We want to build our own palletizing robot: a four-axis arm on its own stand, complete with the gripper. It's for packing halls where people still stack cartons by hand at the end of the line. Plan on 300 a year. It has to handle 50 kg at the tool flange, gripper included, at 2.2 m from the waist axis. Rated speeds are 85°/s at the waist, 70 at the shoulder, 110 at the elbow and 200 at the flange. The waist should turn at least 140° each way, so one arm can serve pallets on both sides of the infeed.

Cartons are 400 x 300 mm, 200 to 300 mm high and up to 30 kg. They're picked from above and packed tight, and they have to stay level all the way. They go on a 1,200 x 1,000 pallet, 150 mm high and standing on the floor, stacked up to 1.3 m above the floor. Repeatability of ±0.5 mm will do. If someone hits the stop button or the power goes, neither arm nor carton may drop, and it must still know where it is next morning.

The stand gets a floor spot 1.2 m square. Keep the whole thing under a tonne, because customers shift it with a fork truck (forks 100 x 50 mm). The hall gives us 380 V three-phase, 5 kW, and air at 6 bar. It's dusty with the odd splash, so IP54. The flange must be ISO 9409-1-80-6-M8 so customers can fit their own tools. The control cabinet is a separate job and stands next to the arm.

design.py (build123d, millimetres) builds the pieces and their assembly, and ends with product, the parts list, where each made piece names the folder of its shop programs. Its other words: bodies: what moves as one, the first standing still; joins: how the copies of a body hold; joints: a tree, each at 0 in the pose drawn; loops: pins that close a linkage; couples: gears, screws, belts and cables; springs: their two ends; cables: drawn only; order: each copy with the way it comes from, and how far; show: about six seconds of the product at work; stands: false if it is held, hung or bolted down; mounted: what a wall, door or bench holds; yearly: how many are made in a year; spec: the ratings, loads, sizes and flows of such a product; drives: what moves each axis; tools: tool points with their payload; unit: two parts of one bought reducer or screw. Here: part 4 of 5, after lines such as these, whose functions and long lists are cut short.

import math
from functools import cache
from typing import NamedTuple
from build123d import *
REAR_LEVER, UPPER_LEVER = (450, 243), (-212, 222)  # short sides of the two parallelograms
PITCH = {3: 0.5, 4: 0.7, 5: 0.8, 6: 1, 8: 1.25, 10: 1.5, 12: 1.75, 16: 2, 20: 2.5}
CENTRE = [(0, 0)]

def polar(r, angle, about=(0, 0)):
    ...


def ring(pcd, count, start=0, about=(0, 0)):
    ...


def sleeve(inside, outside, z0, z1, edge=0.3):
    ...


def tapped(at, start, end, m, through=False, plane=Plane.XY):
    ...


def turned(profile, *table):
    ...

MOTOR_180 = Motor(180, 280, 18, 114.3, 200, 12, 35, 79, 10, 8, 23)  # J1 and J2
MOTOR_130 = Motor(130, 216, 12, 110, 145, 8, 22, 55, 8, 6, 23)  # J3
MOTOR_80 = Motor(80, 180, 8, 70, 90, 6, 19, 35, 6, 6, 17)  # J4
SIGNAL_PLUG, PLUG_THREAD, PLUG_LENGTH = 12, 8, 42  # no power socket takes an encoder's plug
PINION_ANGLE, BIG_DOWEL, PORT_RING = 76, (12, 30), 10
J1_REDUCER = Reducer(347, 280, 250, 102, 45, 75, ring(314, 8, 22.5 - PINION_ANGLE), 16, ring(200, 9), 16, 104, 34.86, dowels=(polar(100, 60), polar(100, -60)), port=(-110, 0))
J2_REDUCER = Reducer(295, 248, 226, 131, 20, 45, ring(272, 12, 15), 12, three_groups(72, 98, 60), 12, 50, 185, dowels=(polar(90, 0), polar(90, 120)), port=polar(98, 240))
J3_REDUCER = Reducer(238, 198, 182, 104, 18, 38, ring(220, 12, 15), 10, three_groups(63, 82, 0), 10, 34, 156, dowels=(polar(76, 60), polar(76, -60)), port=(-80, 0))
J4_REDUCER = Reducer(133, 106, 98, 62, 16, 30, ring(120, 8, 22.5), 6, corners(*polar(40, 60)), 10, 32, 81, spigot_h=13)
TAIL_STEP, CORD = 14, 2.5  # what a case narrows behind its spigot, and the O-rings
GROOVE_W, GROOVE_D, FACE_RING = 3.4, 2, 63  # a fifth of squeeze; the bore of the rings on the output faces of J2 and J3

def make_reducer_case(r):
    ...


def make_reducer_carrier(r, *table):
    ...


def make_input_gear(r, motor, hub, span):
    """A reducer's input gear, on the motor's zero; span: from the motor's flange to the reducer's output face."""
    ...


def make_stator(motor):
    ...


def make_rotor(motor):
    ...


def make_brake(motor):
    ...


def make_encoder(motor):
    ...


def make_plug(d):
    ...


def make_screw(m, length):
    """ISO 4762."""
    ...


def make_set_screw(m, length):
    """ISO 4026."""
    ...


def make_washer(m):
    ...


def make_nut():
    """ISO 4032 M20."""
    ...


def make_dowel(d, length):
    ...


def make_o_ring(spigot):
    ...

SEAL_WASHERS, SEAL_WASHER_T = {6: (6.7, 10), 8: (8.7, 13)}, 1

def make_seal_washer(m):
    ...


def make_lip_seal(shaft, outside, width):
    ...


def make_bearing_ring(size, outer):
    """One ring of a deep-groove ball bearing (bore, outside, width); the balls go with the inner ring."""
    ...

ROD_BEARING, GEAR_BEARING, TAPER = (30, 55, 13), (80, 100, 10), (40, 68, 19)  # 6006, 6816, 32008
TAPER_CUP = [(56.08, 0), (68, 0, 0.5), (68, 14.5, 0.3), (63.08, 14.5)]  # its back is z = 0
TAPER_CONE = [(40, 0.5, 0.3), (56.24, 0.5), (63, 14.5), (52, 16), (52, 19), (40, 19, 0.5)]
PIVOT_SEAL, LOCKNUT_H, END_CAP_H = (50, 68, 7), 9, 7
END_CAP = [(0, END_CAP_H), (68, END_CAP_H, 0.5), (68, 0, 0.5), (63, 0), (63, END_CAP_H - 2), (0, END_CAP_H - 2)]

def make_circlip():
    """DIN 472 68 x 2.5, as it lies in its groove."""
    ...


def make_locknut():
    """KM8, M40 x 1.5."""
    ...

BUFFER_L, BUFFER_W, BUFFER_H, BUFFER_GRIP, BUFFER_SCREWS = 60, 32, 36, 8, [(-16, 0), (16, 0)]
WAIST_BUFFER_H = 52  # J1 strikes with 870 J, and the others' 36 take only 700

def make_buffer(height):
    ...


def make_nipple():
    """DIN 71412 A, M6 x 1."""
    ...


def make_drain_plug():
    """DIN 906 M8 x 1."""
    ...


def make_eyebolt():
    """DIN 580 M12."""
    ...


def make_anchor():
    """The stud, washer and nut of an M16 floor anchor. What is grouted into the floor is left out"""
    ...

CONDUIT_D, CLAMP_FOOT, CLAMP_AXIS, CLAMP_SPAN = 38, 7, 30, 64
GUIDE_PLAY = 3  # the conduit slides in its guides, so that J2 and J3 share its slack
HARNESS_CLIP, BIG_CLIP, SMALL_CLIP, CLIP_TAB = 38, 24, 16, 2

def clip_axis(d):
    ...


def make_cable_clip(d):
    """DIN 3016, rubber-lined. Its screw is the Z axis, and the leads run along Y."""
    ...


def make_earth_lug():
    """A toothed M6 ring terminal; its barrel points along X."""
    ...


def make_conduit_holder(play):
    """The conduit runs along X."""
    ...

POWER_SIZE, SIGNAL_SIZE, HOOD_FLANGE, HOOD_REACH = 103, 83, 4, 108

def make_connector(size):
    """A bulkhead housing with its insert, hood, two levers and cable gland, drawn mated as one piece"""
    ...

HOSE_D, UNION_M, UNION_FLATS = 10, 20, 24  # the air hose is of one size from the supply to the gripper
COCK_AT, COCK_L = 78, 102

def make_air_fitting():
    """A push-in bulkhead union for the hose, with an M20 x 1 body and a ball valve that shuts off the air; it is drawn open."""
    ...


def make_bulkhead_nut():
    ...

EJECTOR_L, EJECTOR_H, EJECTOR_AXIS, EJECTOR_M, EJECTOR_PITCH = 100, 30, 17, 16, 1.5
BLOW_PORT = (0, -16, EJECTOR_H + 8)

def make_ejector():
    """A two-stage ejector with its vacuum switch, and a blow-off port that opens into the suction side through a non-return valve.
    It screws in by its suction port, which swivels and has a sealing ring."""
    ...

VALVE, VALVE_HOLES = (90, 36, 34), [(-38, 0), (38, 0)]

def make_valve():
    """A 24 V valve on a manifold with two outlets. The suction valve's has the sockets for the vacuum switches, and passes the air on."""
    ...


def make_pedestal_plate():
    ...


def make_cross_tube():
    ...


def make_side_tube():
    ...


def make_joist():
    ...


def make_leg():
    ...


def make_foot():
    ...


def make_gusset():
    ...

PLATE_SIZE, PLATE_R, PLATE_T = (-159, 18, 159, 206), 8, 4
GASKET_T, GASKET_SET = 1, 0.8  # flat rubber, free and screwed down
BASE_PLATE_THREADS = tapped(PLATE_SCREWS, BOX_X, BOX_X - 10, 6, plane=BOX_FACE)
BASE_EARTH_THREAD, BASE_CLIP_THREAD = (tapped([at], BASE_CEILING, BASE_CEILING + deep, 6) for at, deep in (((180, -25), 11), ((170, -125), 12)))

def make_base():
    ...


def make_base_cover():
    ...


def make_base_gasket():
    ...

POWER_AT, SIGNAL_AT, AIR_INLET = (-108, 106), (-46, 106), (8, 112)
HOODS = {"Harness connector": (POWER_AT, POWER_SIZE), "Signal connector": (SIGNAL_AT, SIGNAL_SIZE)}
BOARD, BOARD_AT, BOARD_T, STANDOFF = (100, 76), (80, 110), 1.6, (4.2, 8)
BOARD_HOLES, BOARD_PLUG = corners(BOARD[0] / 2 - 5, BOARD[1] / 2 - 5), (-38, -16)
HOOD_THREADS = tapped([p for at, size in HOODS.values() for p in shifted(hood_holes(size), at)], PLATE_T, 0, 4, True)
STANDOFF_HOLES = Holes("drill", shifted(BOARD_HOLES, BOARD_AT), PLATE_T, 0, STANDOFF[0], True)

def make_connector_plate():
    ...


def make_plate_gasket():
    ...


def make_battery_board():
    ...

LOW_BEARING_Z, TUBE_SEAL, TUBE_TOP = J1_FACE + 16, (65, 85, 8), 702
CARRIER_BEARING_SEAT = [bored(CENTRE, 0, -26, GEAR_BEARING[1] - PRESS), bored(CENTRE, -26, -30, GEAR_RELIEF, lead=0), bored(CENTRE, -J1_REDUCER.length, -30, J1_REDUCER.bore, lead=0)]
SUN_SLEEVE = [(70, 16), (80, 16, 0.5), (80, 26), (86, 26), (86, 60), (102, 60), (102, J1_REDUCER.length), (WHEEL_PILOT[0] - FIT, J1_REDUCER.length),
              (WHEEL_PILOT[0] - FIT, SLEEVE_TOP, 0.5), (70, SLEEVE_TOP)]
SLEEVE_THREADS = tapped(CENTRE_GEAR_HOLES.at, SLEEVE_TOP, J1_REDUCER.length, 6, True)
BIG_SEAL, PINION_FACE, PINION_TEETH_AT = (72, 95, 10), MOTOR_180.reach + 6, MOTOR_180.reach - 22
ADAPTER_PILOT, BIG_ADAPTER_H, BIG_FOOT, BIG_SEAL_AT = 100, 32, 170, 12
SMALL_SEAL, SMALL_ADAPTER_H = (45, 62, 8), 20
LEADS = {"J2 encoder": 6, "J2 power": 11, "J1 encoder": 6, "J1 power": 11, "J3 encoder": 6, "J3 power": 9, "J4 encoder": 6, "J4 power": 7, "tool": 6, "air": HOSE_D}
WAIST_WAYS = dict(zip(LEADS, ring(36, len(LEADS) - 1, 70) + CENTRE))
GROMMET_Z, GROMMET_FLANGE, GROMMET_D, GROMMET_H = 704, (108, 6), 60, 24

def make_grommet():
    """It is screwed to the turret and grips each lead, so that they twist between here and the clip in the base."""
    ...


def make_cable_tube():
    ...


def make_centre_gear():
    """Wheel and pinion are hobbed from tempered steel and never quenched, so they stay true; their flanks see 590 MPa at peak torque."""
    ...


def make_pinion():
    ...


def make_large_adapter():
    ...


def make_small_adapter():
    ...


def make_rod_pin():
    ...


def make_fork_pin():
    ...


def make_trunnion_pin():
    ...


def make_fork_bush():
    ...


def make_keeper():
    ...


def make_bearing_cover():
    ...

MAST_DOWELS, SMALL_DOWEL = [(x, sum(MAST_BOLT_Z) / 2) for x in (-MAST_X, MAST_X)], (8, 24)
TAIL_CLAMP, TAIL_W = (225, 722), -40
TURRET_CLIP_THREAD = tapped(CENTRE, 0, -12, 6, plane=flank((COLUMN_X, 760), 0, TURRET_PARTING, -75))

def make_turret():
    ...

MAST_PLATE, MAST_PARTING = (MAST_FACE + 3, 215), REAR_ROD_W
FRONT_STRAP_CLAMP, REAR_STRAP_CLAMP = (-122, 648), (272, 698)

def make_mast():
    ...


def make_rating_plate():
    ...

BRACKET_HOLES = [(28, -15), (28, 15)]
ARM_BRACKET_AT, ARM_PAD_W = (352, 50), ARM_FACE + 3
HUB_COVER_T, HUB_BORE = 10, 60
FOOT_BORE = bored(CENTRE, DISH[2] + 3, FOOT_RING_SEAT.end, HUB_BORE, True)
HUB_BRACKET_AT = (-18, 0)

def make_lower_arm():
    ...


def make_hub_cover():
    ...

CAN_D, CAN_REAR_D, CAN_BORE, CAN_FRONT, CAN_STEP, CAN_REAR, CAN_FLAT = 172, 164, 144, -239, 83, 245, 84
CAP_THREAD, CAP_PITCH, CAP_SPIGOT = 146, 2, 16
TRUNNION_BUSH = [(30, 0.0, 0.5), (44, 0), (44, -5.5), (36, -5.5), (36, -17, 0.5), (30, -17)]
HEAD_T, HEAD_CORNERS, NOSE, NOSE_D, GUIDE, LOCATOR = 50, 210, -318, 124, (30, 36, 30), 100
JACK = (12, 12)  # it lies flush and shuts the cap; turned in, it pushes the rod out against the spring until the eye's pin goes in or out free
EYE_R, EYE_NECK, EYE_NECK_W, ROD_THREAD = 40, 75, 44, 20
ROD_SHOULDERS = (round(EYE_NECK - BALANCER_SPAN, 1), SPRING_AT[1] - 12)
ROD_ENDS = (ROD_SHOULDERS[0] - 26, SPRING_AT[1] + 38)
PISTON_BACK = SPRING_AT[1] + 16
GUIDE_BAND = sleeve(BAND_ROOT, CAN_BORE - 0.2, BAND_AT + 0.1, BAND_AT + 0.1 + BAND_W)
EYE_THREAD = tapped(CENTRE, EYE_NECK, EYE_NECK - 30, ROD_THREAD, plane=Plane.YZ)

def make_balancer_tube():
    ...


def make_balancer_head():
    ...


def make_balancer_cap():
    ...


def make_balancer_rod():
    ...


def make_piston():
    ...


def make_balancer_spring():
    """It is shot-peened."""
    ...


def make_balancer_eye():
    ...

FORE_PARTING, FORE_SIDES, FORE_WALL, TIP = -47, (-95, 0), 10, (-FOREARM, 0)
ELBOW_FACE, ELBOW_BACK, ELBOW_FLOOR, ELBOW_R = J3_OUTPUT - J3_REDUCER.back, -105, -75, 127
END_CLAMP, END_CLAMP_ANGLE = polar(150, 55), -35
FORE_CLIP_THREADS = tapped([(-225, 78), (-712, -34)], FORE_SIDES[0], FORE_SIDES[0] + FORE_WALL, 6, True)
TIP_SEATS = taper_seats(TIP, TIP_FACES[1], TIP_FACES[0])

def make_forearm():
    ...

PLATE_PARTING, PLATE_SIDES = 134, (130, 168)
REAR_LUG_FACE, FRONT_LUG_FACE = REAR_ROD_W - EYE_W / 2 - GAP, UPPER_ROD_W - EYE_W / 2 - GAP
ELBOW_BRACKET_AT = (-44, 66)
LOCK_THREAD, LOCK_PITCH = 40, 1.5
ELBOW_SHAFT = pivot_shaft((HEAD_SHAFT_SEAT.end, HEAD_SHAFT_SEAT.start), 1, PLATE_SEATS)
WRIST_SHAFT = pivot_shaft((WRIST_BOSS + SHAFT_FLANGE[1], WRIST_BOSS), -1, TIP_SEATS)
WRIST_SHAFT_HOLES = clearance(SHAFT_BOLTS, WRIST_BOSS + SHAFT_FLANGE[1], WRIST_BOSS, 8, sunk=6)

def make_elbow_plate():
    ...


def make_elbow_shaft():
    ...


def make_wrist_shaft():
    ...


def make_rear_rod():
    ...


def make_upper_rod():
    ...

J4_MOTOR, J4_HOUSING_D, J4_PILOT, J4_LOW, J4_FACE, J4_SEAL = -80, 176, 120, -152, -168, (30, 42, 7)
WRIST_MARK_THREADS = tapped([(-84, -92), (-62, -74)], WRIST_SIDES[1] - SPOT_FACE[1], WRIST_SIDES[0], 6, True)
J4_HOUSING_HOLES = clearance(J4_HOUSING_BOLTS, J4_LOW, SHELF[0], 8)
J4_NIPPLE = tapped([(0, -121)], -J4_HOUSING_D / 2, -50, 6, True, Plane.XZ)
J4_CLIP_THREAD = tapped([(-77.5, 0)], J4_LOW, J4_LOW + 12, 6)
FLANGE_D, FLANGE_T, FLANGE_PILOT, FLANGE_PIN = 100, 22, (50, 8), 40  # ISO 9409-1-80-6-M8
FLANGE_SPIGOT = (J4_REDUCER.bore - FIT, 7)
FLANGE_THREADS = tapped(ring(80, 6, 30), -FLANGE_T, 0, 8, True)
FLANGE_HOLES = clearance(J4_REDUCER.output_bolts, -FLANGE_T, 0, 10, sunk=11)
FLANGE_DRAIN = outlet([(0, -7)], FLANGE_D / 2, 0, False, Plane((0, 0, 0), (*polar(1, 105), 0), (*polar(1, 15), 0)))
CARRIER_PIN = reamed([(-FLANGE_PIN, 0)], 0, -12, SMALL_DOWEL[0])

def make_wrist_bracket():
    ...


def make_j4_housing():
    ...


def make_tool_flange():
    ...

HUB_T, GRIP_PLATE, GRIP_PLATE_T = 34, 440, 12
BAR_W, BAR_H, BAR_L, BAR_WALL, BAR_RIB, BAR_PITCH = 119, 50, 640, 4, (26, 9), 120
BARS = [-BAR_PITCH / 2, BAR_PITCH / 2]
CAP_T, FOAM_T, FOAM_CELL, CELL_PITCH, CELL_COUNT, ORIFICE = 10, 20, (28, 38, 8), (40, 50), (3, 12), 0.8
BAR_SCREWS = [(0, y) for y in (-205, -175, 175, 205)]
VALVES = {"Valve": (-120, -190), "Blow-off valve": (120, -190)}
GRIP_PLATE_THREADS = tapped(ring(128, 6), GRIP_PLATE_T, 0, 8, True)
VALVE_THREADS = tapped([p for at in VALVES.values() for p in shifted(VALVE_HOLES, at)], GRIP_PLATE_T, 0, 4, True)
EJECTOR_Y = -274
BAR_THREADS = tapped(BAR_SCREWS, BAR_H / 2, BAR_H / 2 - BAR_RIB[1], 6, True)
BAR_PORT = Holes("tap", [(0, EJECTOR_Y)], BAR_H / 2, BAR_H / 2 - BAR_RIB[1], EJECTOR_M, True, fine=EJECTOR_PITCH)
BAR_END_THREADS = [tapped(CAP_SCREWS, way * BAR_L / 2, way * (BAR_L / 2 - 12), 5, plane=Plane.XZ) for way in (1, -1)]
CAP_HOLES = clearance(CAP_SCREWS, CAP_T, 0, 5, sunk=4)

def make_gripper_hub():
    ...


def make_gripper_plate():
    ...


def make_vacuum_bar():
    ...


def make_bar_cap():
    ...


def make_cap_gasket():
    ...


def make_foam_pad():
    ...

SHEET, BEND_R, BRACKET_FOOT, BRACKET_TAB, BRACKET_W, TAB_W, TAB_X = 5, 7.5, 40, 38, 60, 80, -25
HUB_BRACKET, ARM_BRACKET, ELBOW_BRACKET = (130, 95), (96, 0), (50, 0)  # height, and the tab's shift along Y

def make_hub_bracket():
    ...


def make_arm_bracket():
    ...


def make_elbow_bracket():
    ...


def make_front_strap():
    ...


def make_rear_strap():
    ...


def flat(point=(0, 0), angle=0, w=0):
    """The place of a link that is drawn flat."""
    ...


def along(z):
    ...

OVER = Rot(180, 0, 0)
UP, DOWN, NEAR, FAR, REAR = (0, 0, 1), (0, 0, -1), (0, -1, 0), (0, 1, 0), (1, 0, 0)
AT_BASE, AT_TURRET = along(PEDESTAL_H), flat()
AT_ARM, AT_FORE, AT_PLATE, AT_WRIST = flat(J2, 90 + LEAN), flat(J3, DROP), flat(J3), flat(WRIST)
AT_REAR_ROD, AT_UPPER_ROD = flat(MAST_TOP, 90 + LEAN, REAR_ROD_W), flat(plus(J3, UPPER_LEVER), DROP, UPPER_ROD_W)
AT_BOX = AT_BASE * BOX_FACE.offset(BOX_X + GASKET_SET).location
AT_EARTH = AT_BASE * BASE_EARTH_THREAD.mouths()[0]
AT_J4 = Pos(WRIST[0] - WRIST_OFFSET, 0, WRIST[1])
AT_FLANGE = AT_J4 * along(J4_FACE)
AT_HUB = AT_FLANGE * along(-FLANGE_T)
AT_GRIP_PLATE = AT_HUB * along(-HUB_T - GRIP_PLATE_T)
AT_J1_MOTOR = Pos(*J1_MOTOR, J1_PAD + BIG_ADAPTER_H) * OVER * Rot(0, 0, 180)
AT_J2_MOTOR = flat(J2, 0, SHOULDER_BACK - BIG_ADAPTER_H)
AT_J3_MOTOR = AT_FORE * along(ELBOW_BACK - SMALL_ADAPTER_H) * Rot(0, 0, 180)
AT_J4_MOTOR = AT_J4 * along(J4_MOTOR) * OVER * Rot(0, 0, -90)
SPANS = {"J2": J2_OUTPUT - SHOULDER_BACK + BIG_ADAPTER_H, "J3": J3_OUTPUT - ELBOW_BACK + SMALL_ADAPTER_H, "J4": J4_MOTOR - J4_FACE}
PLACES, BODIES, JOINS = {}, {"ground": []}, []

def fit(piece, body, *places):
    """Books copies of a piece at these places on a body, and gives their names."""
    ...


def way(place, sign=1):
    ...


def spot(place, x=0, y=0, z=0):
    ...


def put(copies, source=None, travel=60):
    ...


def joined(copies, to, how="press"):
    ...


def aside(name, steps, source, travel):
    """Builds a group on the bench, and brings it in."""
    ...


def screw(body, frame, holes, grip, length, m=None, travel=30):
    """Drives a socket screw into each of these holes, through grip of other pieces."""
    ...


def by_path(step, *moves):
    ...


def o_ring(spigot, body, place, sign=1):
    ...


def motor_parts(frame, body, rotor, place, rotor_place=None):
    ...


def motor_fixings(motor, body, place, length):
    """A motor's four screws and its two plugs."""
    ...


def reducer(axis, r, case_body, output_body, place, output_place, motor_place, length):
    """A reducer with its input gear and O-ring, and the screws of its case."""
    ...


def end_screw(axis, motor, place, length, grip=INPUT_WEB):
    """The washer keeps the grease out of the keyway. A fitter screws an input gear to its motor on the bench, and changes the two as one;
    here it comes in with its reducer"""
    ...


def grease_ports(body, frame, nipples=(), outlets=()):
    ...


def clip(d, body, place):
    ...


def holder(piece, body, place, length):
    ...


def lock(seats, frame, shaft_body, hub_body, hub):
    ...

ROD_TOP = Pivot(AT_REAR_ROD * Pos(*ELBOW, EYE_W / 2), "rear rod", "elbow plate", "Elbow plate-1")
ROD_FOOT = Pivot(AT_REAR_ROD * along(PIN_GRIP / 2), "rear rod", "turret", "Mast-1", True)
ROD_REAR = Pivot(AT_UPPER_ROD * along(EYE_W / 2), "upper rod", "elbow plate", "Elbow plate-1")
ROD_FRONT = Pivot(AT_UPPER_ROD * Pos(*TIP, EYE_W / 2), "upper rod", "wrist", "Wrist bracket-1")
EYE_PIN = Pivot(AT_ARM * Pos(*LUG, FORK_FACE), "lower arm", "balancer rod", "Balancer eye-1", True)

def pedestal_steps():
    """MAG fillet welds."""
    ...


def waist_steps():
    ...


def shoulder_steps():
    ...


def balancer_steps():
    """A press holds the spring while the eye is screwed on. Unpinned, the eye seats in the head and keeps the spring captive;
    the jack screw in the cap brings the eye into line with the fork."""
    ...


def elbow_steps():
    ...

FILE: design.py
def wrist_steps():
    face = AT_FLANGE * OVER
    drive = [put(fit("J4 housing", "wrist", AT_J4)), put(joined(fit("Lip seal 30", "wrist", AT_J4 * along(J4_MOTOR - 10) * OVER), "J4 housing-1"), UP, 30),
             *reducer("J4", J4_REDUCER, "wrist", "tool", face, face, AT_J4_MOTOR, 25), *grease_ports("wrist", AT_J4, [J4_NIPPLE])]
    flange = [put(fit("Tool flange", "tool", AT_FLANGE)), o_ring(J4_REDUCER.bore, "tool", AT_FLANGE * along(FLANGE_SPIGOT[1] / 2)),
              put(joined(fit("Dowel 8", "tool", AT_HUB * Pos(FLANGE_PIN, 0, -SMALL_DOWEL[1] / 2)), "Tool flange-1"), DOWN, 30),
              *grease_ports("tool", AT_FLANGE, outlets=[FLANGE_DRAIN])]
    wrist = [put(fit("Wrist bracket", "wrist", AT_WRIST)), *ROD_FRONT.bearings(), *aside("J4 drive", drive, DOWN, 80), screw("wrist", AT_J4, J4_HOUSING_HOLES, 0, 50, 8),
             put(motor_parts(80, "wrist", "J4 rotor", AT_J4_MOTOR), UP, 100), *motor_fixings(MOTOR_80, "wrist", AT_J4_MOTOR, 20), *end_screw("J4", MOTOR_80, AT_J4_MOTOR, 20),
             *aside("tool flange", flange, DOWN, 40), screw("tool", AT_FLANGE, FLANGE_HOLES, -11, 25, 10),
             put(fit("Wrist shaft", "wrist", AT_WRIST), NEAR, 220), screw("wrist", AT_WRIST, WRIST_SHAFT_HOLES, -6, 25, 8), screw("wrist", AT_WRIST, WRIST_MARK_THREADS, 0, 10)]
    return [*aside("wrist", wrist, NEAR, 260), *lock(TIP_SEATS, AT_FORE, "wrist", "forearm", "Forearm-1")]


def rod_steps():
    return [put(fit("Rear rod", "rear rod", AT_REAR_ROD), [*AT_REAR_ROD.x_axis.direction], 120), *ROD_FOOT.pin(), *ROD_TOP.pin(),
            put(fit("Upper rod", "upper rod", AT_UPPER_ROD), NEAR), *ROD_REAR.pin(), *ROD_FRONT.pin(),
            *ROD_TOP.cover(AT_PLATE, REAR_LEVER, REAR_LUG_FACE), *ROD_REAR.cover(AT_PLATE, UPPER_LEVER, FRONT_LUG_FACE), *ROD_FRONT.cover(AT_WRIST, UPPER_LEVER, FRONT_LUG_FACE)]


BRACKETS = {"Hub bracket": ("lower arm", AT_ARM * Pos(*HUB_BRACKET_AT, FOOT_BORE.start + HUB_COVER_T), HUB_BRACKET),
            "Arm bracket": ("lower arm", AT_ARM * Pos(*ARM_BRACKET_AT, ARM_PAD_W), ARM_BRACKET),
            "Elbow bracket": ("elbow plate", AT_PLATE * Pos(*ELBOW_BRACKET_AT, PLATE_SIDES[1]) * Rot(0, 0, -90), ELBOW_BRACKET)}
CLAMPS = [("turret", flat(TAIL_CLAMP, 0, TAIL_W) * OVER), ("turret", flat(REAR_STRAP_CLAMP, 180, MAST_PLATE[1] + SHEET)),
          ("turret", flat(FRONT_STRAP_CLAMP, 180, MAST_PLATE[1] + SHEET)),
          *((body, place * Pos(TAB_X, shift, height) * Rot(0, 0, 180 * (body == "elbow plate"))) for body, place, (height, shift) in BRACKETS.values()),
          ("forearm", AT_FORE * Pos(*END_CLAMP, ELBOW_BACK) * Rot(0, 0, END_CLAMP_ANGLE) * OVER)]
FORE_CLIPS = [AT_FORE * Pos(*at, FORE_SIDES[0]) * Rot(0, 180, 0) * Rot(0, 0, turn) for at, turn in zip(FORE_CLIP_THREADS.at, (-90, 0))]
WRIST_CLIP = AT_J4 * Pos(*J4_CLIP_THREAD.at[0], J4_LOW) * Rot(0, 180, 0)
BASE_CLIP = AT_BASE * BASE_CLIP_THREAD.mouths()[0] * Rot(0, 0, -90)
TURRET_CLIP = AT_TURRET * TURRET_CLIP_THREAD.mouths()[0]


def harness_steps():
    steps = [step for piece, (body, place, _) in BRACKETS.items()
             for step in (put(fit(piece, body, place), NEAR, 30), screw(body, place, tapped(BRACKET_HOLES, 0, -10, 6), SHEET, 14))]
    steps += [step for k, (body, place) in enumerate(CLAMPS)
              for step in holder("Conduit clamp" if body in ("turret", "forearm") else "Conduit guide", body, place, 16 if k in (0, len(CLAMPS) - 1) else 12)]
    steps += [*(step for place in FORE_CLIPS for step in clip(BIG_CLIP, "forearm", place)), *clip(SMALL_CLIP, "wrist", WRIST_CLIP), *clip(BIG_CLIP, "turret", TURRET_CLIP)]
    board = AT_BOX * Pos(*BOARD_AT, PLATE_T - STANDOFF[1]) * OVER
    front = (-1, 0, 0)
    plate = [put(fit("Connector plate", "ground", AT_BOX)), put(joined(fit("Standoff", "ground", *[AT_BOX * mouth * OVER for mouth in STANDOFF_HOLES.mouths()]), "Connector plate-1"), REAR, 20),
             put(fit("Battery board", "ground", board), front, 20), screw("ground", board, tapped(BOARD_HOLES, 0, -5, 3), BOARD_T, 6),
             *(put(fit(piece, "ground", AT_BOX * Pos(*at, PLATE_T)), REAR, 40) for piece, (at, _) in HOODS.items()), screw("ground", AT_BOX, HOOD_THREADS, HOOD_FLANGE, 8),
             put(fit("Air fitting", "ground", AT_BOX * Pos(*AIR_INLET, PLATE_T)), REAR, 40), put(fit("Bulkhead nut", "ground", AT_BOX * Pos(*AIR_INLET) * OVER), front, 30)]
    return [*steps, put(fit("Plate gasket", "ground", AT_BOX * along(-GASKET_T)), REAR, 20), *aside("connector plate", plate, REAR, 60),
            screw("ground", AT_BASE, BASE_PLATE_THREADS, GASKET_SET + PLATE_T, 12)]


AT_BARS = [AT_GRIP_PLATE * Pos(x, 0, -BAR_H / 2) for x in BARS]
AT_VALVE, AT_BLOW_OFF = AT_VALVES = [AT_GRIP_PLATE * Pos(*at, GRIP_PLATE_T) for at in VALVES.values()]


def gripper_steps():
    frame = [put(fit("Gripper plate", "tool", AT_GRIP_PLATE)), put(fit("Gripper hub", "tool", AT_HUB), UP), screw("tool", AT_GRIP_PLATE, GRIP_PLATE_THREADS, HUB_T, 45),
             *(put(fit(piece, "tool", place), UP, 30) for piece, place in zip(VALVES, AT_VALVES)), screw("tool", AT_GRIP_PLATE, VALVE_THREADS, 12, 20)]
    steps = [*aside("gripper frame", frame, DOWN, 60), screw("tool", AT_FLANGE, FLANGE_THREADS, HUB_T, 50)]
    for k, place in enumerate(AT_BARS):
        bar = fit("Vacuum bar", "tool", place)
        build = [put(bar)]
        for holes in BAR_END_THREADS:
            end = place * holes._replace(at=CENTRE).mouths()[0]
            build += [put(fit("Cap gasket", "tool", end), way(end), 20), put(fit("Bar cap", "tool", end * along(GASKET_SET)), way(end), 20),
                      screw("tool", place, holes, GASKET_SET + CAP_T - CAP_HOLES.sink[1], 16)]
        build += [put(joined(fit("Foam pad", "tool", place * along(-BAR_H / 2 - FOAM_T)), bar[0], "glue"), DOWN, 30), put(fit("Ejector", "tool", place * BAR_PORT.mouths()[0]), UP, 30)]
        steps += [*aside(f"vacuum bar {k + 1}", build, DOWN, 80),
                  *(by_path(screw("tool", place, BAR_THREADS._replace(at=BAR_SCREWS[2 * end:2 * end + 2]), GRIP_PLATE_T, 20), (0, 0, 55), (0, 600 * end - 300, 0)) for end in (0, 1))]
    return steps


ORDER = [*pedestal_steps(), *waist_steps(), *shoulder_steps(), *balancer_steps(), *elbow_steps(), *wrist_steps(), *rod_steps(), *harness_steps(), *gripper_steps()]


def every(name, piece):
    return [place * piece for place in PLACES[name]]


if __name__ == "__main__":
    assembly = Compound(children=[
        *every("Foot", make_foot()),  # Foot
        *every("Cross tube", make_cross_tube()),  # Cross tube
        *every("Side tube", make_side_tube()),  # Side tube
        *every("Leg", make_leg()),  # Leg
        *every("Joist", make_joist()),  # Joist
        *every("Pedestal plate", make_pedestal_plate()),  # Pedestal plate
        *every("Gusset", make_gusset()),  # Gusset
        *every("Floor anchor", make_anchor()),  # Floor anchor
        *every("Dowel 12", make_dowel(*BIG_DOWEL)),  # Dowel 12
        *every("J1 reducer carrier", make_reducer_carrier(J1_REDUCER._replace(bore=88), *CARRIER_BEARING_SEAT)),  # J1 reducer carrier
        *every("J1 reducer case", make_reducer_case(J1_REDUCER)),  # J1 reducer case
        *every("J1 sun sleeve", turned(SUN_SLEEVE, SLEEVE_THREADS)),  # J1 sun sleeve
        *every("Centre gear", make_centre_gear()),  # Centre gear
        *every("6816 inner ring", make_bearing_ring(GEAR_BEARING, outer=False)),  # 6816 inner ring
        *every("6816 outer ring", make_bearing_ring(GEAR_BEARING, outer=True)),  # 6816 outer ring
        *every("O-ring 276", make_o_ring(J1_REDUCER.spigot)),  # O-ring 276
        *every("Base", make_base()),  # Base
        *every("Cable tube", make_cable_tube()),  # Cable tube
        *every("O-ring 96", make_o_ring(ADAPTER_PILOT)),  # O-ring 96
        *every("O-ring 10", make_o_ring(PORT_RING + 2 * GROOVE_D)),  # O-ring 10
        *every("Eyebolt", make_eyebolt()),  # Eyebolt
        *every("Turret", make_turret()),  # Turret
        *every("Lip seal 65", make_lip_seal(*TUBE_SEAL)),  # Lip seal 65
        *every("Buffer", make_buffer(BUFFER_H)),  # Buffer
        *every("Waist buffer", make_buffer(WAIST_BUFFER_H)),  # Waist buffer
        *every("Earth lug", make_earth_lug()),  # Earth lug
        *every("Base gasket", make_base_gasket()),  # Base gasket
        *every("Base cover", make_base_cover()),  # Base cover
        *every("Servo 180 stator", make_stator(MOTOR_180)),  # Servo 180 stator
        *every("Servo 180 brake", make_brake(MOTOR_180)),  # Servo 180 brake
        *every("Servo 180 encoder", make_encoder(MOTOR_180)),  # Servo 180 encoder
        *every("Servo 180 rotor", make_rotor(MOTOR_180)),  # Servo 180 rotor
        *every("Pinion", make_pinion()),  # Pinion
        *every("Keeper", make_keeper()),  # Keeper
        *every("Seal washer M8", make_seal_washer(8)),  # Seal washer M8
        *every("Grommet", make_grommet()),  # Grommet
        *every("Nut M20", make_nut()),  # Nut M20
        *every("Large adapter", make_large_adapter()),  # Large adapter
        *every("Lip seal 72", make_lip_seal(*BIG_SEAL)),  # Lip seal 72
        *every("Plug M23", make_plug(MOTOR_180.plug)),  # Plug M23
        *every("Plug M17", make_plug(MOTOR_80.plug)),  # Plug M17
        *every("Plug M12", make_plug(SIGNAL_PLUG)),  # Plug M12
        *every("Grease nipple", make_nipple()),  # Grease nipple
        *every("Drain plug", make_drain_plug()),  # Drain plug
        *every("Lower arm", make_lower_arm()),  # Lower arm
        *every("O-ring 63", make_o_ring(FACE_RING + 2 * GROOVE_D)),  # O-ring 63
        *every("J2 reducer case", make_reducer_case(J2_REDUCER)),  # J2 reducer case
        *every("J2 reducer carrier", make_reducer_carrier(J2_REDUCER)),  # J2 reducer carrier
        *every("J2 input gear", make_input_gear(J2_REDUCER, MOTOR_180, BIG_SEAL[0], SPANS["J2"])),  # J2 input gear
        *every("O-ring 244", make_o_ring(J2_REDUCER.spigot)),  # O-ring 244
        *every("Hub cover", make_hub_cover()),  # Hub cover
        *every("O-ring 56", make_o_ring(HUB_BORE)),  # O-ring 56
        *every("Balancer head", make_balancer_head()),  # Balancer head
        *every("Guide bush", turned(sleeve(GUIDE[0], GUIDE[1], 0, GUIDE[2], 0.5))),  # Guide bush
        *every("Balancer rod", make_balancer_rod()),  # Balancer rod
        *every("Piston", make_piston()),  # Piston
        *every("Guide band", turned(GUIDE_BAND)),  # Guide band
        *every("Balancer eye", make_balancer_eye()),  # Balancer eye
        *every("6006 inner ring", make_bearing_ring(ROD_BEARING, outer=False)),  # 6006 inner ring
        *every("6006 outer ring", make_bearing_ring(ROD_BEARING, outer=True)),  # 6006 outer ring
        *every("Balancer tube", make_balancer_tube()),  # Balancer tube
        *every("Trunnion bush", turned(TRUNNION_BUSH)),  # Trunnion bush
        *every("Balancer spring", make_balancer_spring()),  # Balancer spring
        *every("Balancer cap", make_balancer_cap()),  # Balancer cap
        *every("Jack screw", make_set_screw(*JACK)),  # Jack screw
        *every("Trunnion pin", make_trunnion_pin()),  # Trunnion pin
        *every("Mast", make_mast()),  # Mast
        *every("Rating plate", make_rating_plate()),  # Rating plate
        *every("Dowel 8", make_dowel(*SMALL_DOWEL)),  # Dowel 8
        *every("Front strap", make_front_strap()),  # Front strap
        *every("Rear strap", make_rear_strap()),  # Rear strap
        *every("Rod pin", make_rod_pin()),  # Rod pin
        *every("Fork pin", make_fork_pin()),  # Fork pin
        *every("Fork bush", make_fork_bush()),  # Fork bush
        *every("Forearm", make_forearm()),  # Forearm
        *every("J3 reducer case", make_reducer_case(J3_REDUCER)),  # J3 reducer case
        *every("J3 reducer carrier", make_reducer_carrier(J3_REDUCER)),  # J3 reducer carrier
        *every("J3 input gear", make_input_gear(J3_REDUCER, MOTOR_130, SMALL_SEAL[0], SPANS["J3"])),  # J3 input gear
        *every("O-ring 194", make_o_ring(J3_REDUCER.spigot)),  # O-ring 194
        *every("Small adapter", make_small_adapter()),  # Small adapter
        *every("Lip seal 45", make_lip_seal(*SMALL_SEAL)),  # Lip seal 45
        *every("Servo 130 stator", make_stator(MOTOR_130)),  # Servo 130 stator
        *every("Servo 130 brake", make_brake(MOTOR_130)),  # Servo 130 brake
        *every("Servo 130 encoder", make_encoder(MOTOR_130)),  # Servo 130 encoder
        *every("Servo 130 rotor", make_rotor(MOTOR_130)),  # Servo 130 rotor
        *every("Seal washer M6", make_seal_washer(6)),  # Seal washer M6
        *every("Circlip", make_circlip()),  # Circlip
        *every("32008 inner ring", turned(TAPER_CONE)),  # 32008 inner ring
        *every("32008 outer ring", turned(TAPER_CUP)),  # 32008 outer ring
        *every("Lip seal 50", make_lip_seal(*PIVOT_SEAL)),  # Lip seal 50
        *every("Elbow plate", make_elbow_plate()),  # Elbow plate
        *every("Elbow shaft", make_elbow_shaft()),  # Elbow shaft
        *every("Locknut", make_locknut()),  # Locknut
        *every("Sealing cap", turned(END_CAP)),  # Sealing cap
        *every("J4 housing", make_j4_housing()),  # J4 housing
        *every("Lip seal 30", make_lip_seal(*J4_SEAL)),  # Lip seal 30
        *every("J4 reducer case", make_reducer_case(J4_REDUCER)),  # J4 reducer case
        *every("J4 reducer carrier", make_reducer_carrier(J4_REDUCER, CARRIER_PIN)),  # J4 reducer carrier
        *every("J4 input gear", make_input_gear(J4_REDUCER, MOTOR_80, J4_SEAL[0], SPANS["J4"])),  # J4 input gear
        *every("O-ring 102", make_o_ring(J4_REDUCER.spigot)),  # O-ring 102
        *every("Tool flange", make_tool_flange()),  # Tool flange
        *every("O-ring 28", make_o_ring(J4_REDUCER.bore)),  # O-ring 28
        *every("Wrist bracket", make_wrist_bracket()),  # Wrist bracket
        *every("Servo 80 stator", make_stator(MOTOR_80)),  # Servo 80 stator
        *every("Servo 80 brake", make_brake(MOTOR_80)),  # Servo 80 brake
        *every("Servo 80 encoder", make_encoder(MOTOR_80)),  # Servo 80 encoder
        *every("Servo 80 rotor", make_rotor(MOTOR_80)),  # Servo 80 rotor
        *every("Wrist shaft", make_wrist_shaft()),  # Wrist shaft
        *every("Rear rod", make_rear_rod()),  # Rear rod
        *every("Upper rod", make_upper_rod()),  # Upper rod
        *every("Bearing cover", make_bearing_cover()),  # Bearing cover
        *every("Hub bracket", make_hub_bracket()),  # Hub bracket
        *every("Arm bracket", make_arm_bracket()),  # Arm bracket
        *every("Elbow bracket", make_elbow_bracket()),  # Elbow bracket
        *every("Conduit clamp", make_conduit_holder(0)),  # Conduit clamp
        *every("Conduit guide", make_conduit_holder(GUIDE_PLAY)),  # Conduit guide
        *every("Cable clip 24", make_cable_clip(BIG_CLIP)),  # Cable clip 24
        *every("Cable clip 16", make_cable_clip(SMALL_CLIP)),  # Cable clip 16
        *every("Cable clip 38", make_cable_clip(HARNESS_CLIP)),  # Cable clip 38
        *every("Connector plate", make_connector_plate()),  # Connector plate
        *every("Standoff", turned(sleeve(3, STANDOFF[0], 0, STANDOFF[1], 0.05))),  # Standoff
        *every("Battery board", make_battery_board()),  # Battery board
        *every("Harness connector", make_connector(POWER_SIZE)),  # Harness connector
        *every("Signal connector", make_connector(SIGNAL_SIZE)),  # Signal connector
        *every("Air fitting", make_air_fitting()),  # Air fitting
        *every("Bulkhead nut", make_bulkhead_nut()),  # Bulkhead nut
        *every("Plate gasket", make_plate_gasket()),  # Plate gasket
        *every("Gripper plate", make_gripper_plate()),  # Gripper plate
        *every("Gripper hub", make_gripper_hub()),  # Gripper hub
        *every("Valve", make_valve()),  # Valve
        *every("Blow-off valve", make_valve()),  # Blow-off valve
        *every("Vacuum bar", make_vacuum_bar()),  # Vacuum bar
        *every("Cap gasket", make_cap_gasket()),  # Cap gasket
        *every("Bar cap", make_bar_cap()),  # Bar cap
        *every("Foam pad", make_foam_pad()),  # Foam pad
        *every("Ejector", make_ejector()),  # Ejector
        *every("Washer M10", make_washer(10)),  # Washer M10
        *every("Washer M12", make_washer(12)),  # Washer M12
        *every("Screw M3x6", make_screw(3, 6)),  # Screw M3x6
        *every("Screw M4x8", make_screw(4, 8)),  # Screw M4x8
        *every("Screw M4x20", make_screw(4, 20)),  # Screw M4x20
        *every("Screw M5x12", make_screw(5, 12)),  # Screw M5x12
        *every("Screw M5x14", make_screw(5, 14)),  # Screw M5x14
        *every("Screw M5x16", make_screw(5, 16)),  # Screw M5x16
        *every("Screw M6x10", make_screw(6, 10)),  # Screw M6x10
        *every("Screw M6x12", make_screw(6, 12)),  # Screw M6x12
        *every("Screw M6x14", make_screw(6, 14)),  # Screw M6x14
        *every("Screw M6x16", make_screw(6, 16)),  # Screw M6x16
        *every("Screw M6x20", make_screw(6, 20)),  # Screw M6x20
        *every("Screw M6x25", make_screw(6, 25)),  # Screw M6x25
        *every("Screw M6x60", make_screw(6, 60)),  # Screw M6x60
        *every("Screw M8x20", make_screw(8, 20)),  # Screw M8x20
        *every("Screw M8x25", make_screw(8, 25)),  # Screw M8x25
        *every("Screw M8x30", make_screw(8, 30)),  # Screw M8x30
        *every("Screw M8x45", make_screw(8, 45)),  # Screw M8x45
        *every("Screw M8x50", make_screw(8, 50)),  # Screw M8x50
        *every("Screw M10x25", make_screw(10, 25)),  # Screw M10x25
        *every("Screw M10x30", make_screw(10, 30)),  # Screw M10x30
        *every("Screw M10x35", make_screw(10, 35)),  # Screw M10x35
        *every("Screw M10x40", make_screw(10, 40)),  # Screw M10x40
        *every("Screw M10x50", make_screw(10, 50)),  # Screw M10x50
        *every("Screw M12x40", make_screw(12, 40)),  # Screw M12x40
        *every("Screw M12x45", make_screw(12, 45)),  # Screw M12x45
        *every("Screw M12x55", make_screw(12, 55)),  # Screw M12x55
        *every("Screw M12x65", make_screw(12, 65)),  # Screw M12x65
        *every("Screw M16x50", make_screw(16, 50)),  # Screw M16x50
        *every("Screw M16x55", make_screw(16, 55)),  # Screw M16x55
        *every("Screw M20x55", make_screw(20, 55)),  # Screw M20x55
    ])


# ================================================================ cables
def cable(d, *through, finish="black rubber"):
    """Each point is (body, place) or (body, place, direction)."""
    return {"d": d, "finish": finish, "through": [[body, *map(list, rest)] for body, *rest in through]}


def heading(place, x=0, y=0, z=0):
    return [round(b - a, 4) for a, b in zip(spot(place), spot(place, x, y, z))]


def on(body, place, point, direction=None):
    return (body, spot(place, *point), heading(place, *direction)) if direction else (body, spot(place, *point))


def into_plug(body, motor, place, k):
    return on(body, place * motor.sockets[k], (0, 0, PLUG_LENGTH), DOWN)


# The slack loop in the base, from the clip to the tube: place and heading. With the tube it is 1.25 m long, so J1 twists the leads by 130 degrees a metre.
SLACK_LOOP = [((15, -112, 458), (-1, 0, -0.3)), ((-130, 0, 420), (0, 1, -0.15)), ((40, 118, 398), (1, 0, 0)), ((175, 30, 392), (0, -1, 0)), ((90, -45, 400), (-1, 0.3, 0.3))]
PACKED = 0.72  # how much closer the leads lie in the base than in the grommet


def through_waist(name, y, z, back, *onward, **more):
    """A lead, from the back of the connector plate at y and z through the clip and the slack loop, and up the cable tube through the grommet."""
    x0, y0 = WAIST_WAYS[name]
    loop = [on("ground", Plane(at, Vector(ahead).cross(Vector(UP)), ahead).location, (PACKED * y0, -PACKED * x0, 0), UP) for at, ahead in SLACK_LOOP]
    return cable(LEADS[name], on("ground", AT_BOX, (y, z, PLATE_T - back), DOWN), through_clip("ground", BASE_CLIP, HARNESS_CLIP, PACKED * y0, -PACKED * x0, -1), *loop,
                 ("ground", (x0, y0, 515), UP), ("turret", (x0, y0, GROMMET_Z), UP), ("turret", (x0, y0, GROMMET_Z + GROMMET_H), UP), *onward, **more)


def through_clamp(k, x=0, across=0, up=0):
    body, place = CLAMPS[k]
    return on(body, place, (x, across, CLAMP_AXIS + up), REAR)


def through_clip(body, place, d, across, up, sense):
    x, z = clip_axis(d)
    return on(body, place, (x + across, 0, z + up), (0, sense, 0))


# The leads' places in the conduit. They run through it whole; inside it they are not drawn
CONDUIT_WAYS = dict(zip(("J4 power", "J4 encoder", "J3 encoder", "J3 power", "tool", "air"), ring(20, 5, 50) + CENTRE))


def to_motor(across, up):
    return [("turret", (across - 48, 22, 780 + up)), through_clip("turret", TURRET_CLIP, BIG_CLIP, across, up, -1)]


def to_conduit(name):
    (x, y), (a, b) = WAIST_WAYS[name], CONDUIT_WAYS[name]
    return [("turret", (62 + x / 2, 16 + y / 2, 785 - x / 2)), ("turret", (140, 52 + b, 752 - a)), through_clamp(0, -30, a, b)]


def to_wrist(name, a, b):
    """From the conduit's end through the forearm, and in a loop under its tip; a and b place a lead in the bundle."""
    return [through_clamp(6, 40, *CONDUIT_WAYS[name]), on("forearm", AT_FORE, (160 + b, 72 + a, -182), DOWN),
            on("forearm", AT_FORE, (105, 98 + a, -232 - b), (-1, 0.25, 0)),
            through_clip("forearm", FORE_CLIPS[0], BIG_CLIP, -a, -b, 1), on("forearm", AT_FORE, (-310, 25 + a, -128 + b)), on("forearm", AT_FORE, (-370 + 2 * b, 4 + a, -92), (-1, 0, 1)),
            on("forearm", AT_FORE, (-560, 4 + a, FORE_PARTING - b), (-1, 0, 0)), on("forearm", AT_FORE, (-728 - b, 8 + a, -88), (-0.3, -0.45, -1)),
            through_clip("forearm", FORE_CLIPS[1], BIG_CLIP, b, a, -1), on("forearm", AT_FORE, (-835, -135 + b, -130 - a)), on("wrist", AT_J4, (125 + b, 135 - a, -40))]


def to_elbow(name, k):
    w = ELBOW_BACK - SMALL_ADAPTER_H + MOTOR_130.sockets[k].position.Z
    return [through_clamp(6, 40, *CONDUIT_WAYS[name]), on("forearm", AT_FORE, (160, 52 - 10 * k, -190), DOWN), on("forearm", AT_FORE, (70, 80, w - 35), (-1, 0.3, -0.1)),
            on("forearm", AT_FORE, (-125, 84, w), (-1, 0, 0)), on("forearm", AT_FORE, (-168, 42, w), (0, -1, 0)), into_plug("forearm", MOTOR_130, AT_J3_MOTOR, k)]


def droop(place, angle):
    """Where a lead that leaves the connector plate at this place has bent down by this angle."""
    return place * Pos(0, -DROOP_R, 0) * Rot(angle, 0, 0) * Pos(0, DROOP_R, 0)


def bend_guard(place):
    return [on("ground", droop(place, GUARD_ANGLE * k / 36), (*polar(12.5, 60 * k), 0)) for k in range(37)]


def coil(r, turns):
    return [on("tool", AT_J4, (-135 + u, -75 - 14 * k / turns, -152 + v), (-v, -13 / turns, u)) for k in range(6 * turns + 2) for u, v in [polar(r, 90 + 60 * k)]]


def to_tool(across):
    return [on("wrist", AT_J4, (20, 140 + across, -70)), on("wrist", AT_J4, (-70 - across, 100, -150)), through_clip("wrist", WRIST_CLIP, SMALL_CLIP, across, 0, -1)]


def to_floor(place, k):
    return [on("ground", place, (0, 0, 0), UP), on("ground", droop(place, GUARD_ANGLE), (0, 0, 0), UP), ("ground", (578, -80 + 24 * k, 255)),
            ("ground", (520, -60 + 24 * k, 135)), ("ground", (400, -30 + 24 * k, 85)), ("ground", (150, 60 + 24 * k, 16), (-1, 0, 0))]


DROOP_R, GUARD_ANGLE = 115, 55
GLANDS = [AT_BOX * Pos(*hood, PLATE_T + HOOD_REACH) for hood in (POWER_AT, SIGNAL_AT)]
# Rails, all from the cabinet, with its breaker and fuses: 380 V three-phase, 5 kVA, to four servo drives; 24 V, 5 A, for brakes and gripper; 5 V from each drive to its encoder.
# 3.6 V from the battery board keeps the encoders' turns while the power is off; 210 l/min of air at 6 bar feeds the ejectors.
# Earth: the power connector's housing and contact -> a core to each motor's frame, and a wire of 6 mm2 to the lug in the base.
# J1, J2: 7.5 A rated, 23 A peak, brake 24 V 0.9 A; drive 1, 2 -> power connector -> a cable of 4 x 2.5 + 2 x 0.75 mm2 each -> M23 plug.
# J3: 5 A, 15 A peak, brake 24 V 0.8 A; drive 3 -> power connector -> its own cable in the conduit -> M23 plug.
# J4: 2 A, 6 A peak, brake 24 V 0.4 A; drive 4 -> power connector -> its own cable in the conduit, forearm, wrist loop -> M17 plug.
# Encoders: RS-485, 5 V 0.15 A and battery; each drive -> signal connector -> its own cable -> M12 plug.
# Two valves, 24 V 0.2 A each, and two vacuum switches: the cabinet's I/O -> signal connector -> tool cable -> suction valve -> a lead to the blow-off valve and to each switch.
# Air: ball valve -> hose -> suction valve -> each ejector's nozzle; and on to the blow-off valve -> each ejector's blow-off port -> its bar.
# All leads through the waist are robot cables for 180 degrees of twist a metre.
# The stop buttons and the gate switch are at the cabinet: their relay takes the torque off all four drives and drops the brakes.
CABLES = [
    *(cable(22, *to_floor(gland, k)) for k, gland in enumerate(GLANDS)),
    *(cable(3, *bend_guard(gland), finish="stainless steel") for gland in GLANDS),  # the glands' spiral bend guards, drawn as wires
    cable(HOSE_D, on("ground", AT_BOX, (*AIR_INLET, PLATE_T + COCK_L), UP), *to_floor(AT_BOX * Pos(*AIR_INLET, PLATE_T + HOOD_REACH), 2), finish="#2233aa plastic"),
    cable(5, on("ground", AT_BOX, (POWER_AT[0], 141, PLATE_T - 18), DOWN), on("ground", AT_EARTH, (70, 14, 22)), on("ground", AT_EARTH, (20, 0, 3.5), (-1, 0, 0)), finish="#7ab51d plastic"),
    through_waist("J1 power", POWER_AT[0], 128, 18, *to_motor(-6, 0), ("turret", (-125, 150, 772)), ("turret", (-188, 162, 815), UP), into_plug("turret", MOTOR_180, AT_J1_MOTOR, 0)),
    through_waist("J1 encoder", SIGNAL_AT[0], 128, 18, *to_motor(0, 8), ("turret", (-90, 135, 830)), ("turret", (-165, 155, 938), UP), into_plug("turret", MOTOR_180, AT_J1_MOTOR, 1)),
    through_waist("J2 power", POWER_AT[0], 112, 18, *to_motor(6, 0), ("turret", (-98, 190, 775)), ("turret", (-125, 300, 830)), into_plug("turret", MOTOR_180, AT_J2_MOTOR, 0)),
    through_waist("J2 encoder", SIGNAL_AT[0], 119, 18, *to_motor(0, -8), ("turret", (-88, 200, 800)), ("turret", (-130, 400, 860)), into_plug("turret", MOTOR_180, AT_J2_MOTOR, 1)),

    *(through_waist(name, POWER_AT[0], 96 - 14 * k, 18, *to_conduit(name)) for k, name in enumerate(("J3 power", "J4 power"))),
    *(through_waist(name, SIGNAL_AT[0], 110 - 9 * k, 18, *to_conduit(name)) for k, name in enumerate(("J3 encoder", "J4 encoder", "tool"))),
    through_waist("air", *AIR_INLET, 20, *to_conduit("air"), finish="#2233aa plastic"),
    cable(4, on("ground", AT_BOX, (BOARD_AT[0] + BOARD_PLUG[0], BOARD_AT[1] - BOARD_PLUG[1], -STANDOFF[1]), DOWN), on("ground", AT_BOX, (5, 85, -62)), on("ground", AT_BOX, (SIGNAL_AT[0], 83, PLATE_T - 18), UP)),
    cable(CONDUIT_D, through_clamp(0, -30), through_clamp(0, 40), ("turret", (380, -95, 660), NEAR), through_clamp(1), ("turret", (50, -252, 620), (-1, 0, 0)), through_clamp(2),
          ("turret", (-290, -255, 612), (-1, 0, 0)), through_clamp(3), through_clamp(4), ("lower arm", (-418, -258, 1570)), through_clamp(5),
          ("elbow plate", (-470, -120, 2008), FAR), ("forearm", (-462, 30, 1995)), through_clamp(6), through_clamp(6, 40), finish="#1b1b1d plastic"),
    *(cable(LEADS[name], *to_elbow(name, k)) for k, name in enumerate(("J3 power", "J3 encoder"))),
    cable(LEADS["J4 power"], *to_wrist("J4 power", 5, 5), on("wrist", AT_J4, (50, 150, 10)), into_plug("wrist", MOTOR_80, AT_J4_MOTOR, 0)),
    cable(LEADS["J4 encoder"], *to_wrist("J4 encoder", -5, 5), on("wrist", AT_J4, (55, 150, 70)), into_plug("wrist", MOTOR_80, AT_J4_MOTOR, 1)),
    # Both coils pay out over 800, for a full turn of J4 each way. The hose is one length, drawn as two for its coil
    cable(LEADS["tool"], *to_wrist("tool", 5, -5), *to_tool(5), *coil(20, 8), on("tool", AT_VALVE, (-10, -8, VALVE[2]), DOWN)),
    cable(HOSE_D, *to_wrist("air", -4.5, -4.5), *to_tool(-3)),
    cable(HOSE_D, to_tool(-3)[-1], *coil(34, 4), on("tool", AT_VALVE, (-24, 0, VALVE[2]), DOWN), finish="#e8281e plastic"),
    *(cable(d, on("tool", AT_VALVE, (VALVE[0] / 2 - 14, y, 26), REAR), on("tool", AT_BLOW_OFF, (14 - VALVE[0] / 2, y, 26), REAR), finish=finish)
      for d, y, finish in ((HOSE_D, -10, "white plastic"), (3, 10, "black rubber"))),
    *(cable(3, on("tool", AT_VALVE, (16 * k - 24, -VALVE[1] / 2, 30), NEAR), on("tool", bar, (-25 * (k - 0.5), EJECTOR_Y + 32, BAR_H / 2 + 54)),
            on("tool", bar, (0, EJECTOR_Y + 20, BAR_H / 2 + EJECTOR_H), DOWN)) for k, bar in enumerate(AT_BARS, 1)),
    *(cable(6, on("tool", AT_VALVE, (16 * k - 24, -VALVE[1] / 2, 22), NEAR), on("tool", bar, (-30 * (k - 0.5), EJECTOR_Y - 25, BAR_H / 2 + 62 + 7 * k)),
            on("tool", bar, (-4 * k, EJECTOR_Y - EJECTOR_L / 2 - 26, BAR_H / 2 + 43), DOWN), on("tool", bar, (0, EJECTOR_Y - EJECTOR_L / 2, BAR_H / 2 + EJECTOR_AXIS), FAR), finish="white plastic")
      for k, bar in enumerate(AT_BARS, 1)),
    *(cable(6, on("tool", AT_BLOW_OFF, (16 * k - 24, -VALVE[1] / 2, 22), NEAR), on("tool", bar, (22 * (2.5 - k), EJECTOR_Y + 4, BAR_H / 2 + 82 - 7 * k)),
            on("tool", bar * BAR_PORT.mouths()[0], BLOW_PORT, DOWN), finish="white plastic") for k, bar in enumerate(AT_BARS, 1)),
]


# ================================================================ product
YELLOW, GREY, BLACK = "#f0a80a paint", "#46484e paint", "#1c1d20 paint"


def made(name, material, finish, **more):
    return {name: {"folder": name.lower().replace(" ", "_"), "material": material, "finish": finish, **more}}


def bought(name, sold_as, finish="steel", **more):
    return {name: {"bought": sold_as, "finish": finish, **more}}


def thread(male, d, z0, z1, pitch=None, place=Pos()):
    return {"male": male, "d": d, "pitch": pitch or PITCH[d], "from": spot(place, z=z0), "to": spot(place, z=z1)}


def threads(*table):
    return [thread(False, holes.d, 0, -holes.depth, place=mouth) for holes in table for mouth in holes.mouths()]


def servo(motor, sold_as, grams):
    sockets = [[thread(False, d, 0, -PLUG_THREAD - 1, 1, mouth)] for d, mouth in zip((motor.plug, SIGNAL_PLUG), motor.sockets)]
    parts = (("stator", BLACK, 0.6, sockets[0]), ("rotor", "steel", 0.22, threads(motor.end_thread)), ("brake", BLACK, 0.14, []), ("encoder", "black plastic", 0.04, sockets[1]))
    return {f"Servo {motor.side} {part}": {"bought": sold_as, "finish": finish, "grams": round(share * grams), "threads": tapped_holes} for part, finish, share, tapped_holes in parts}


def gearbox(axis, r, sold_as, grams, third="input gear", third_threads=()):
    return {**bought(f"{axis} reducer case", sold_as, "blackened steel", grams=round(0.42 * grams)),
            **bought(f"{axis} reducer carrier", sold_as, grams=round(0.54 * grams), threads=threads(r.output_threads)),
            **bought(f"{axis} {third}", sold_as, grams=round(0.04 * grams), threads=threads(*third_threads))}


def hinge(name, parent, child, place, direction=NEAR, **more):
    return {"name": name, "type": "hinge", "on": parent, "moves": child, "at": spot(place), "axis": list(direction), **more}


S235, IRON, DUCTILE, A356, ALU = "mild steel S235", "cast iron", "ductile iron", "aluminium A356", "aluminium 6061-T6"
C45, CRMO = "steel C45", "alloy steel 42CrMo4"
PAINTED_OVER = ("M5x14", "M6x10", "M6x12", "M6x14", "M6x16", "M6x60", "M8x25", "M12x55", "M12x65", "M20x55")  # screw heads that take the arm's top coat
PIECES = {}
for entry in (
    *(made(name, S235, GREY) for name in ("Pedestal plate", "Cross tube", "Side tube", "Joist", "Leg", "Foot", "Gusset")),
    *(made(name, IRON, YELLOW) for name in ("Mast", "Elbow plate")),
    *(made(name, DUCTILE, YELLOW) for name in ("Base", "Turret", "Rear rod", "Upper rod")),  # EN-GJS-500-7
    *(made(name, A356, YELLOW) for name in ("Lower arm", "Forearm", "Wrist bracket")),
    *(made(name, S235, YELLOW) for name in ("Connector plate", "Base cover", "Front strap", "Rear strap")),
    *(made(name, "structural steel S355", YELLOW) for name in BRACKETS),
    *(made(name, ALU, YELLOW) for name in ("Hub cover", "Bearing cover", "Large adapter", "Small adapter", "Balancer head")),
    *(made(name, CRMO, YELLOW) for name in ("Rod pin", "Fork pin", "Trunnion pin")),
    *(made(name, C45, "blackened steel") for name in ("Cable tube", "Fork bush", "Keeper", "Piston")),
    *(made(name, CRMO, "steel") for name in ("Pinion", "Centre gear")),
    made("Elbow shaft", CRMO, "blackened steel", threads=[thread(True, LOCK_THREAD, ELBOW_SHAFT[-3][1], ELBOW_SHAFT[-1][1], LOCK_PITCH)]),
    made("Wrist shaft", CRMO, YELLOW, threads=[thread(True, LOCK_THREAD, WRIST_SHAFT[-3][1], WRIST_SHAFT[-1][1], LOCK_PITCH)]),
    made("Balancer tube", "structural steel S355", YELLOW, threads=[thread(False, CAP_THREAD, CAN_REAR, CAN_REAR - CAP_SPIGOT - 4, CAP_PITCH)]),
    made("Balancer cap", ALU, YELLOW, threads=[thread(True, CAP_THREAD, CAN_REAR - 4, CAN_REAR - CAP_SPIGOT, CAP_PITCH)]),
    made("Balancer rod", CRMO, "chrome", threads=[thread(True, ROD_THREAD, ROD_SHOULDERS[0] - 5, ROD_ENDS[0]), thread(True, ROD_THREAD, PISTON_BACK - 4, ROD_ENDS[1])]),
    made("Balancer eye", C45, YELLOW, threads=threads(EYE_THREAD)),
    made("Balancer spring", "spring steel", BLACK),
    made("J4 housing", ALU, YELLOW), made("Tool flange", C45, "zinc steel"), made("Battery board", "FR4", "green plastic"),
    made("Rating plate", "aluminium 5052-H32", "#2a2a2e paint"), made("Gripper hub", ALU, "aluminium"), made("Gripper plate", ALU, "#3a3a3e paint"),
    made("Vacuum bar", "aluminium 6063-T6", "aluminium"), made("Bar cap", ALU, "#6e1f2a paint"),
    *(made(name, "rubber NBR", "black rubber") for name in ("Cap gasket", "Plate gasket")), *(made(name, "foam", "black rubber") for name in ("Foam pad", "Base gasket")),
    servo(MOTOR_180, "AC servo motor 180 frame, 380 V, 3 kW, 19.1 N m, 3000 rpm at most, thermal protector, 24 V brake of 38 N m, absolute encoder", 21000),
    servo(MOTOR_130, "AC servo motor 130 frame, 380 V, 2 kW, 9.55 N m, 3000 rpm at most, thermal protector, 24 V brake of 15 N m, absolute encoder", 9200),
    servo(MOTOR_80, "AC servo motor 80 frame, 380 V, 0.75 kW, 2.39 N m, 3000 rpm, thermal protector, 24 V brake of 3.2 N m, absolute encoder", 3600),
    gearbox("J1", J1_REDUCER, "hollow cycloidal reducer RV-200C size, 34.86:1, 1960 N m, with main bearings and oil seal", 50000, "sun sleeve", [SLEEVE_THREADS]),
    gearbox("J2", J2_REDUCER, "cycloidal reducer RV-380N size, 185:1, 3700 N m, with main bearings and oil seal", 42000),
    gearbox("J3", J3_REDUCER, "cycloidal reducer RV-160N size, 156:1, 1600 N m, with main bearings and oil seal", 22100),
    gearbox("J4", J4_REDUCER, "cycloidal reducer RV-25N size, 81:1, 245 N m, with main bearings and oil seal", 3800),
    *(bought(f"{name} {part} ring", sold_as, grams=grams // 2) for part in ("inner", "outer") for name, sold_as, grams in (
        ("6006", "ball bearing 6006-2RS C4 30 x 55 x 13", 116), ("6816", "ball bearing 6816 C3 80 x 100 x 10", 150), ("32008", "tapered roller bearing 32008 40 x 68 x 19", 270))),
    *(bought(f"Lip seal {a}", f"radial shaft lip seal DIN 3760 {a} x {b} x {c}", "black rubber", material="rubber NBR") for a, b, c in (BIG_SEAL, SMALL_SEAL, TUBE_SEAL, PIVOT_SEAL, J4_SEAL)),
    *(bought(name, f"ORING {name.split()[1]}x{CORD}", "black rubber", material="rubber NBR") for name in PLACES if name.startswith("O-ring")),
    *({name: {"bought": "ISO4762 " + name.split()[1], "finish": YELLOW if name.split()[1] in PAINTED_OVER else "blackened steel"}} for name in PLACES if name.startswith("Screw")),
    *(bought(f"Plug M{d}", f"keyed circular motor plug M{d}, {rating}", BLACK, grams=grams, threads=[thread(True, d, 0, -PLUG_THREAD, 1)])
      for d, rating, grams in ((MOTOR_180.plug, "630 V 30 A", 110), (MOTOR_80.plug, "630 V 14 A", 50), (SIGNAL_PLUG, "8 poles, 30 V 2 A", 30))),
    bought("Nut M20", "ISO4032 M20"), bought("Dowel 12", "ISO2338 12x30"), bought("Dowel 8", "ISO2338 8x24"), bought("Standoff", "STANDOFF M3x8"),
    bought("Washer M10", "ISO7089 M10", "blackened steel"), bought("Washer M12", "ISO7089 M12", YELLOW), bought("Jack screw", "ISO4026 M12x12", YELLOW),
    bought("Circlip", "circlip for bores DIN 472 68 x 2.5", "blackened steel", material="spring steel"),
    bought("Drain plug", "taper screw plug DIN 906 M8 x 1", threads=[thread(True, 8, 0, -8, 1)]),
    *(bought(f"Seal washer M{m}", f"bonded seal washer {bore} x {outside} x {SEAL_WASHER_T}", "zinc steel") for m, (bore, outside) in SEAL_WASHERS.items()),
    bought("Guide band", "PTFE piston guide tape 9.7 x 2.5", "#6b5a3a plastic", material="PTFE"),
    bought("Earth lug", "toothed ring terminal M6, 6 mm2", "zinc steel", material="copper"),
    bought("Locknut", "shaft locknut KM8 M40 x 1.5, self-locking", threads=[thread(False, LOCK_THREAD, 0, LOCKNUT_H, LOCK_PITCH)]),
    bought("Sealing cap", "rubber-coated bore sealing cap 68 x 7", YELLOW, material="rubber NBR", grams=35),
    bought("Trunnion bush", "flanged bronze bush 30 x 36 x 17", "bronze", material="sintered bronze"),
    bought("Guide bush", "bronze bush 30 x 36 x 30", "bronze", material="sintered bronze"),
    bought("Buffer", "polyurethane stop buffer 60 x 32 x 36 on a steel plate, 90 Shore A, 700 J at 115 kN", "#b8741a plastic", grams=160),
    bought("Waist buffer", "polyurethane stop buffer 60 x 32 x 52 on a steel plate, 90 Shore A, 1,000 J at 115 kN", "#b8741a plastic", grams=190),
    bought("Grease nipple", "grease nipple DIN 71412 A M6 x 1", threads=[thread(True, 6, 0, -5)]),
    bought("Eyebolt", "eyebolt DIN 580 M12", "zinc steel", threads=[thread(True, 12, 0, -20)]),
    bought("Floor anchor", "floor anchor M16 with washer and nut", "zinc steel"),
    bought("Conduit clamp", "ribbed conduit holder, nominal width 36", "black plastic", material="PA6", grams=35),
    bought("Conduit guide", "sliding conduit holder, nominal width 36", "black plastic", material="PA6", grams=35),
    *(bought(f"Cable clip {d}", f"rubber-lined cable clamp DIN 3016, {d} x 15", "zinc steel", grams=15) for d in (HARNESS_CLIP, BIG_CLIP, SMALL_CLIP)),
    bought("Grommet", "split flanged cable grommet with strain relief, ten ways, IP54", "black plastic", material="PA6", grams=110),
    bought("Harness connector", "heavy-duty connector 16B, 500 V 40 A, housing, modular insert, hood and gland", "#8c9094 paint", grams=600),
    bought("Signal connector", "heavy-duty connector 10B, 42 poles, 250 V 10 A, housing, insert, hood and gland", "#8c9094 paint", grams=480),
    bought("Air fitting", f"push-in bulkhead union with ball valve, {HOSE_D} mm, M20 x 1", "brass", grams=170, threads=[thread(True, UNION_M, 0, -12, 1)]),
    bought("Bulkhead nut", "lock nut M20 x 1", "brass", threads=[thread(False, UNION_M, 0, 5, 1)]),
    bought("Ejector", "two-stage vacuum ejector with blow-off port and 24 V vacuum switch, 105 l/min of air at 5 bar, draws 100 l/min at -0.3 bar", "aluminium", grams=160,
           threads=[thread(True, EJECTOR_M, 0, -8, EJECTOR_PITCH)]),
    bought("Valve", "solenoid valve 3/2, bistable, 24 V 4.8 W, 800 l/min, on a manifold", "#d8d8d8 plastic", grams=260),
    bought("Blow-off valve", "solenoid valve 2/2, normally closed, 24 V 4.8 W, 800 l/min, on a manifold", "#d8d8d8 plastic", grams=240),
):
    PIECES.update(entry)
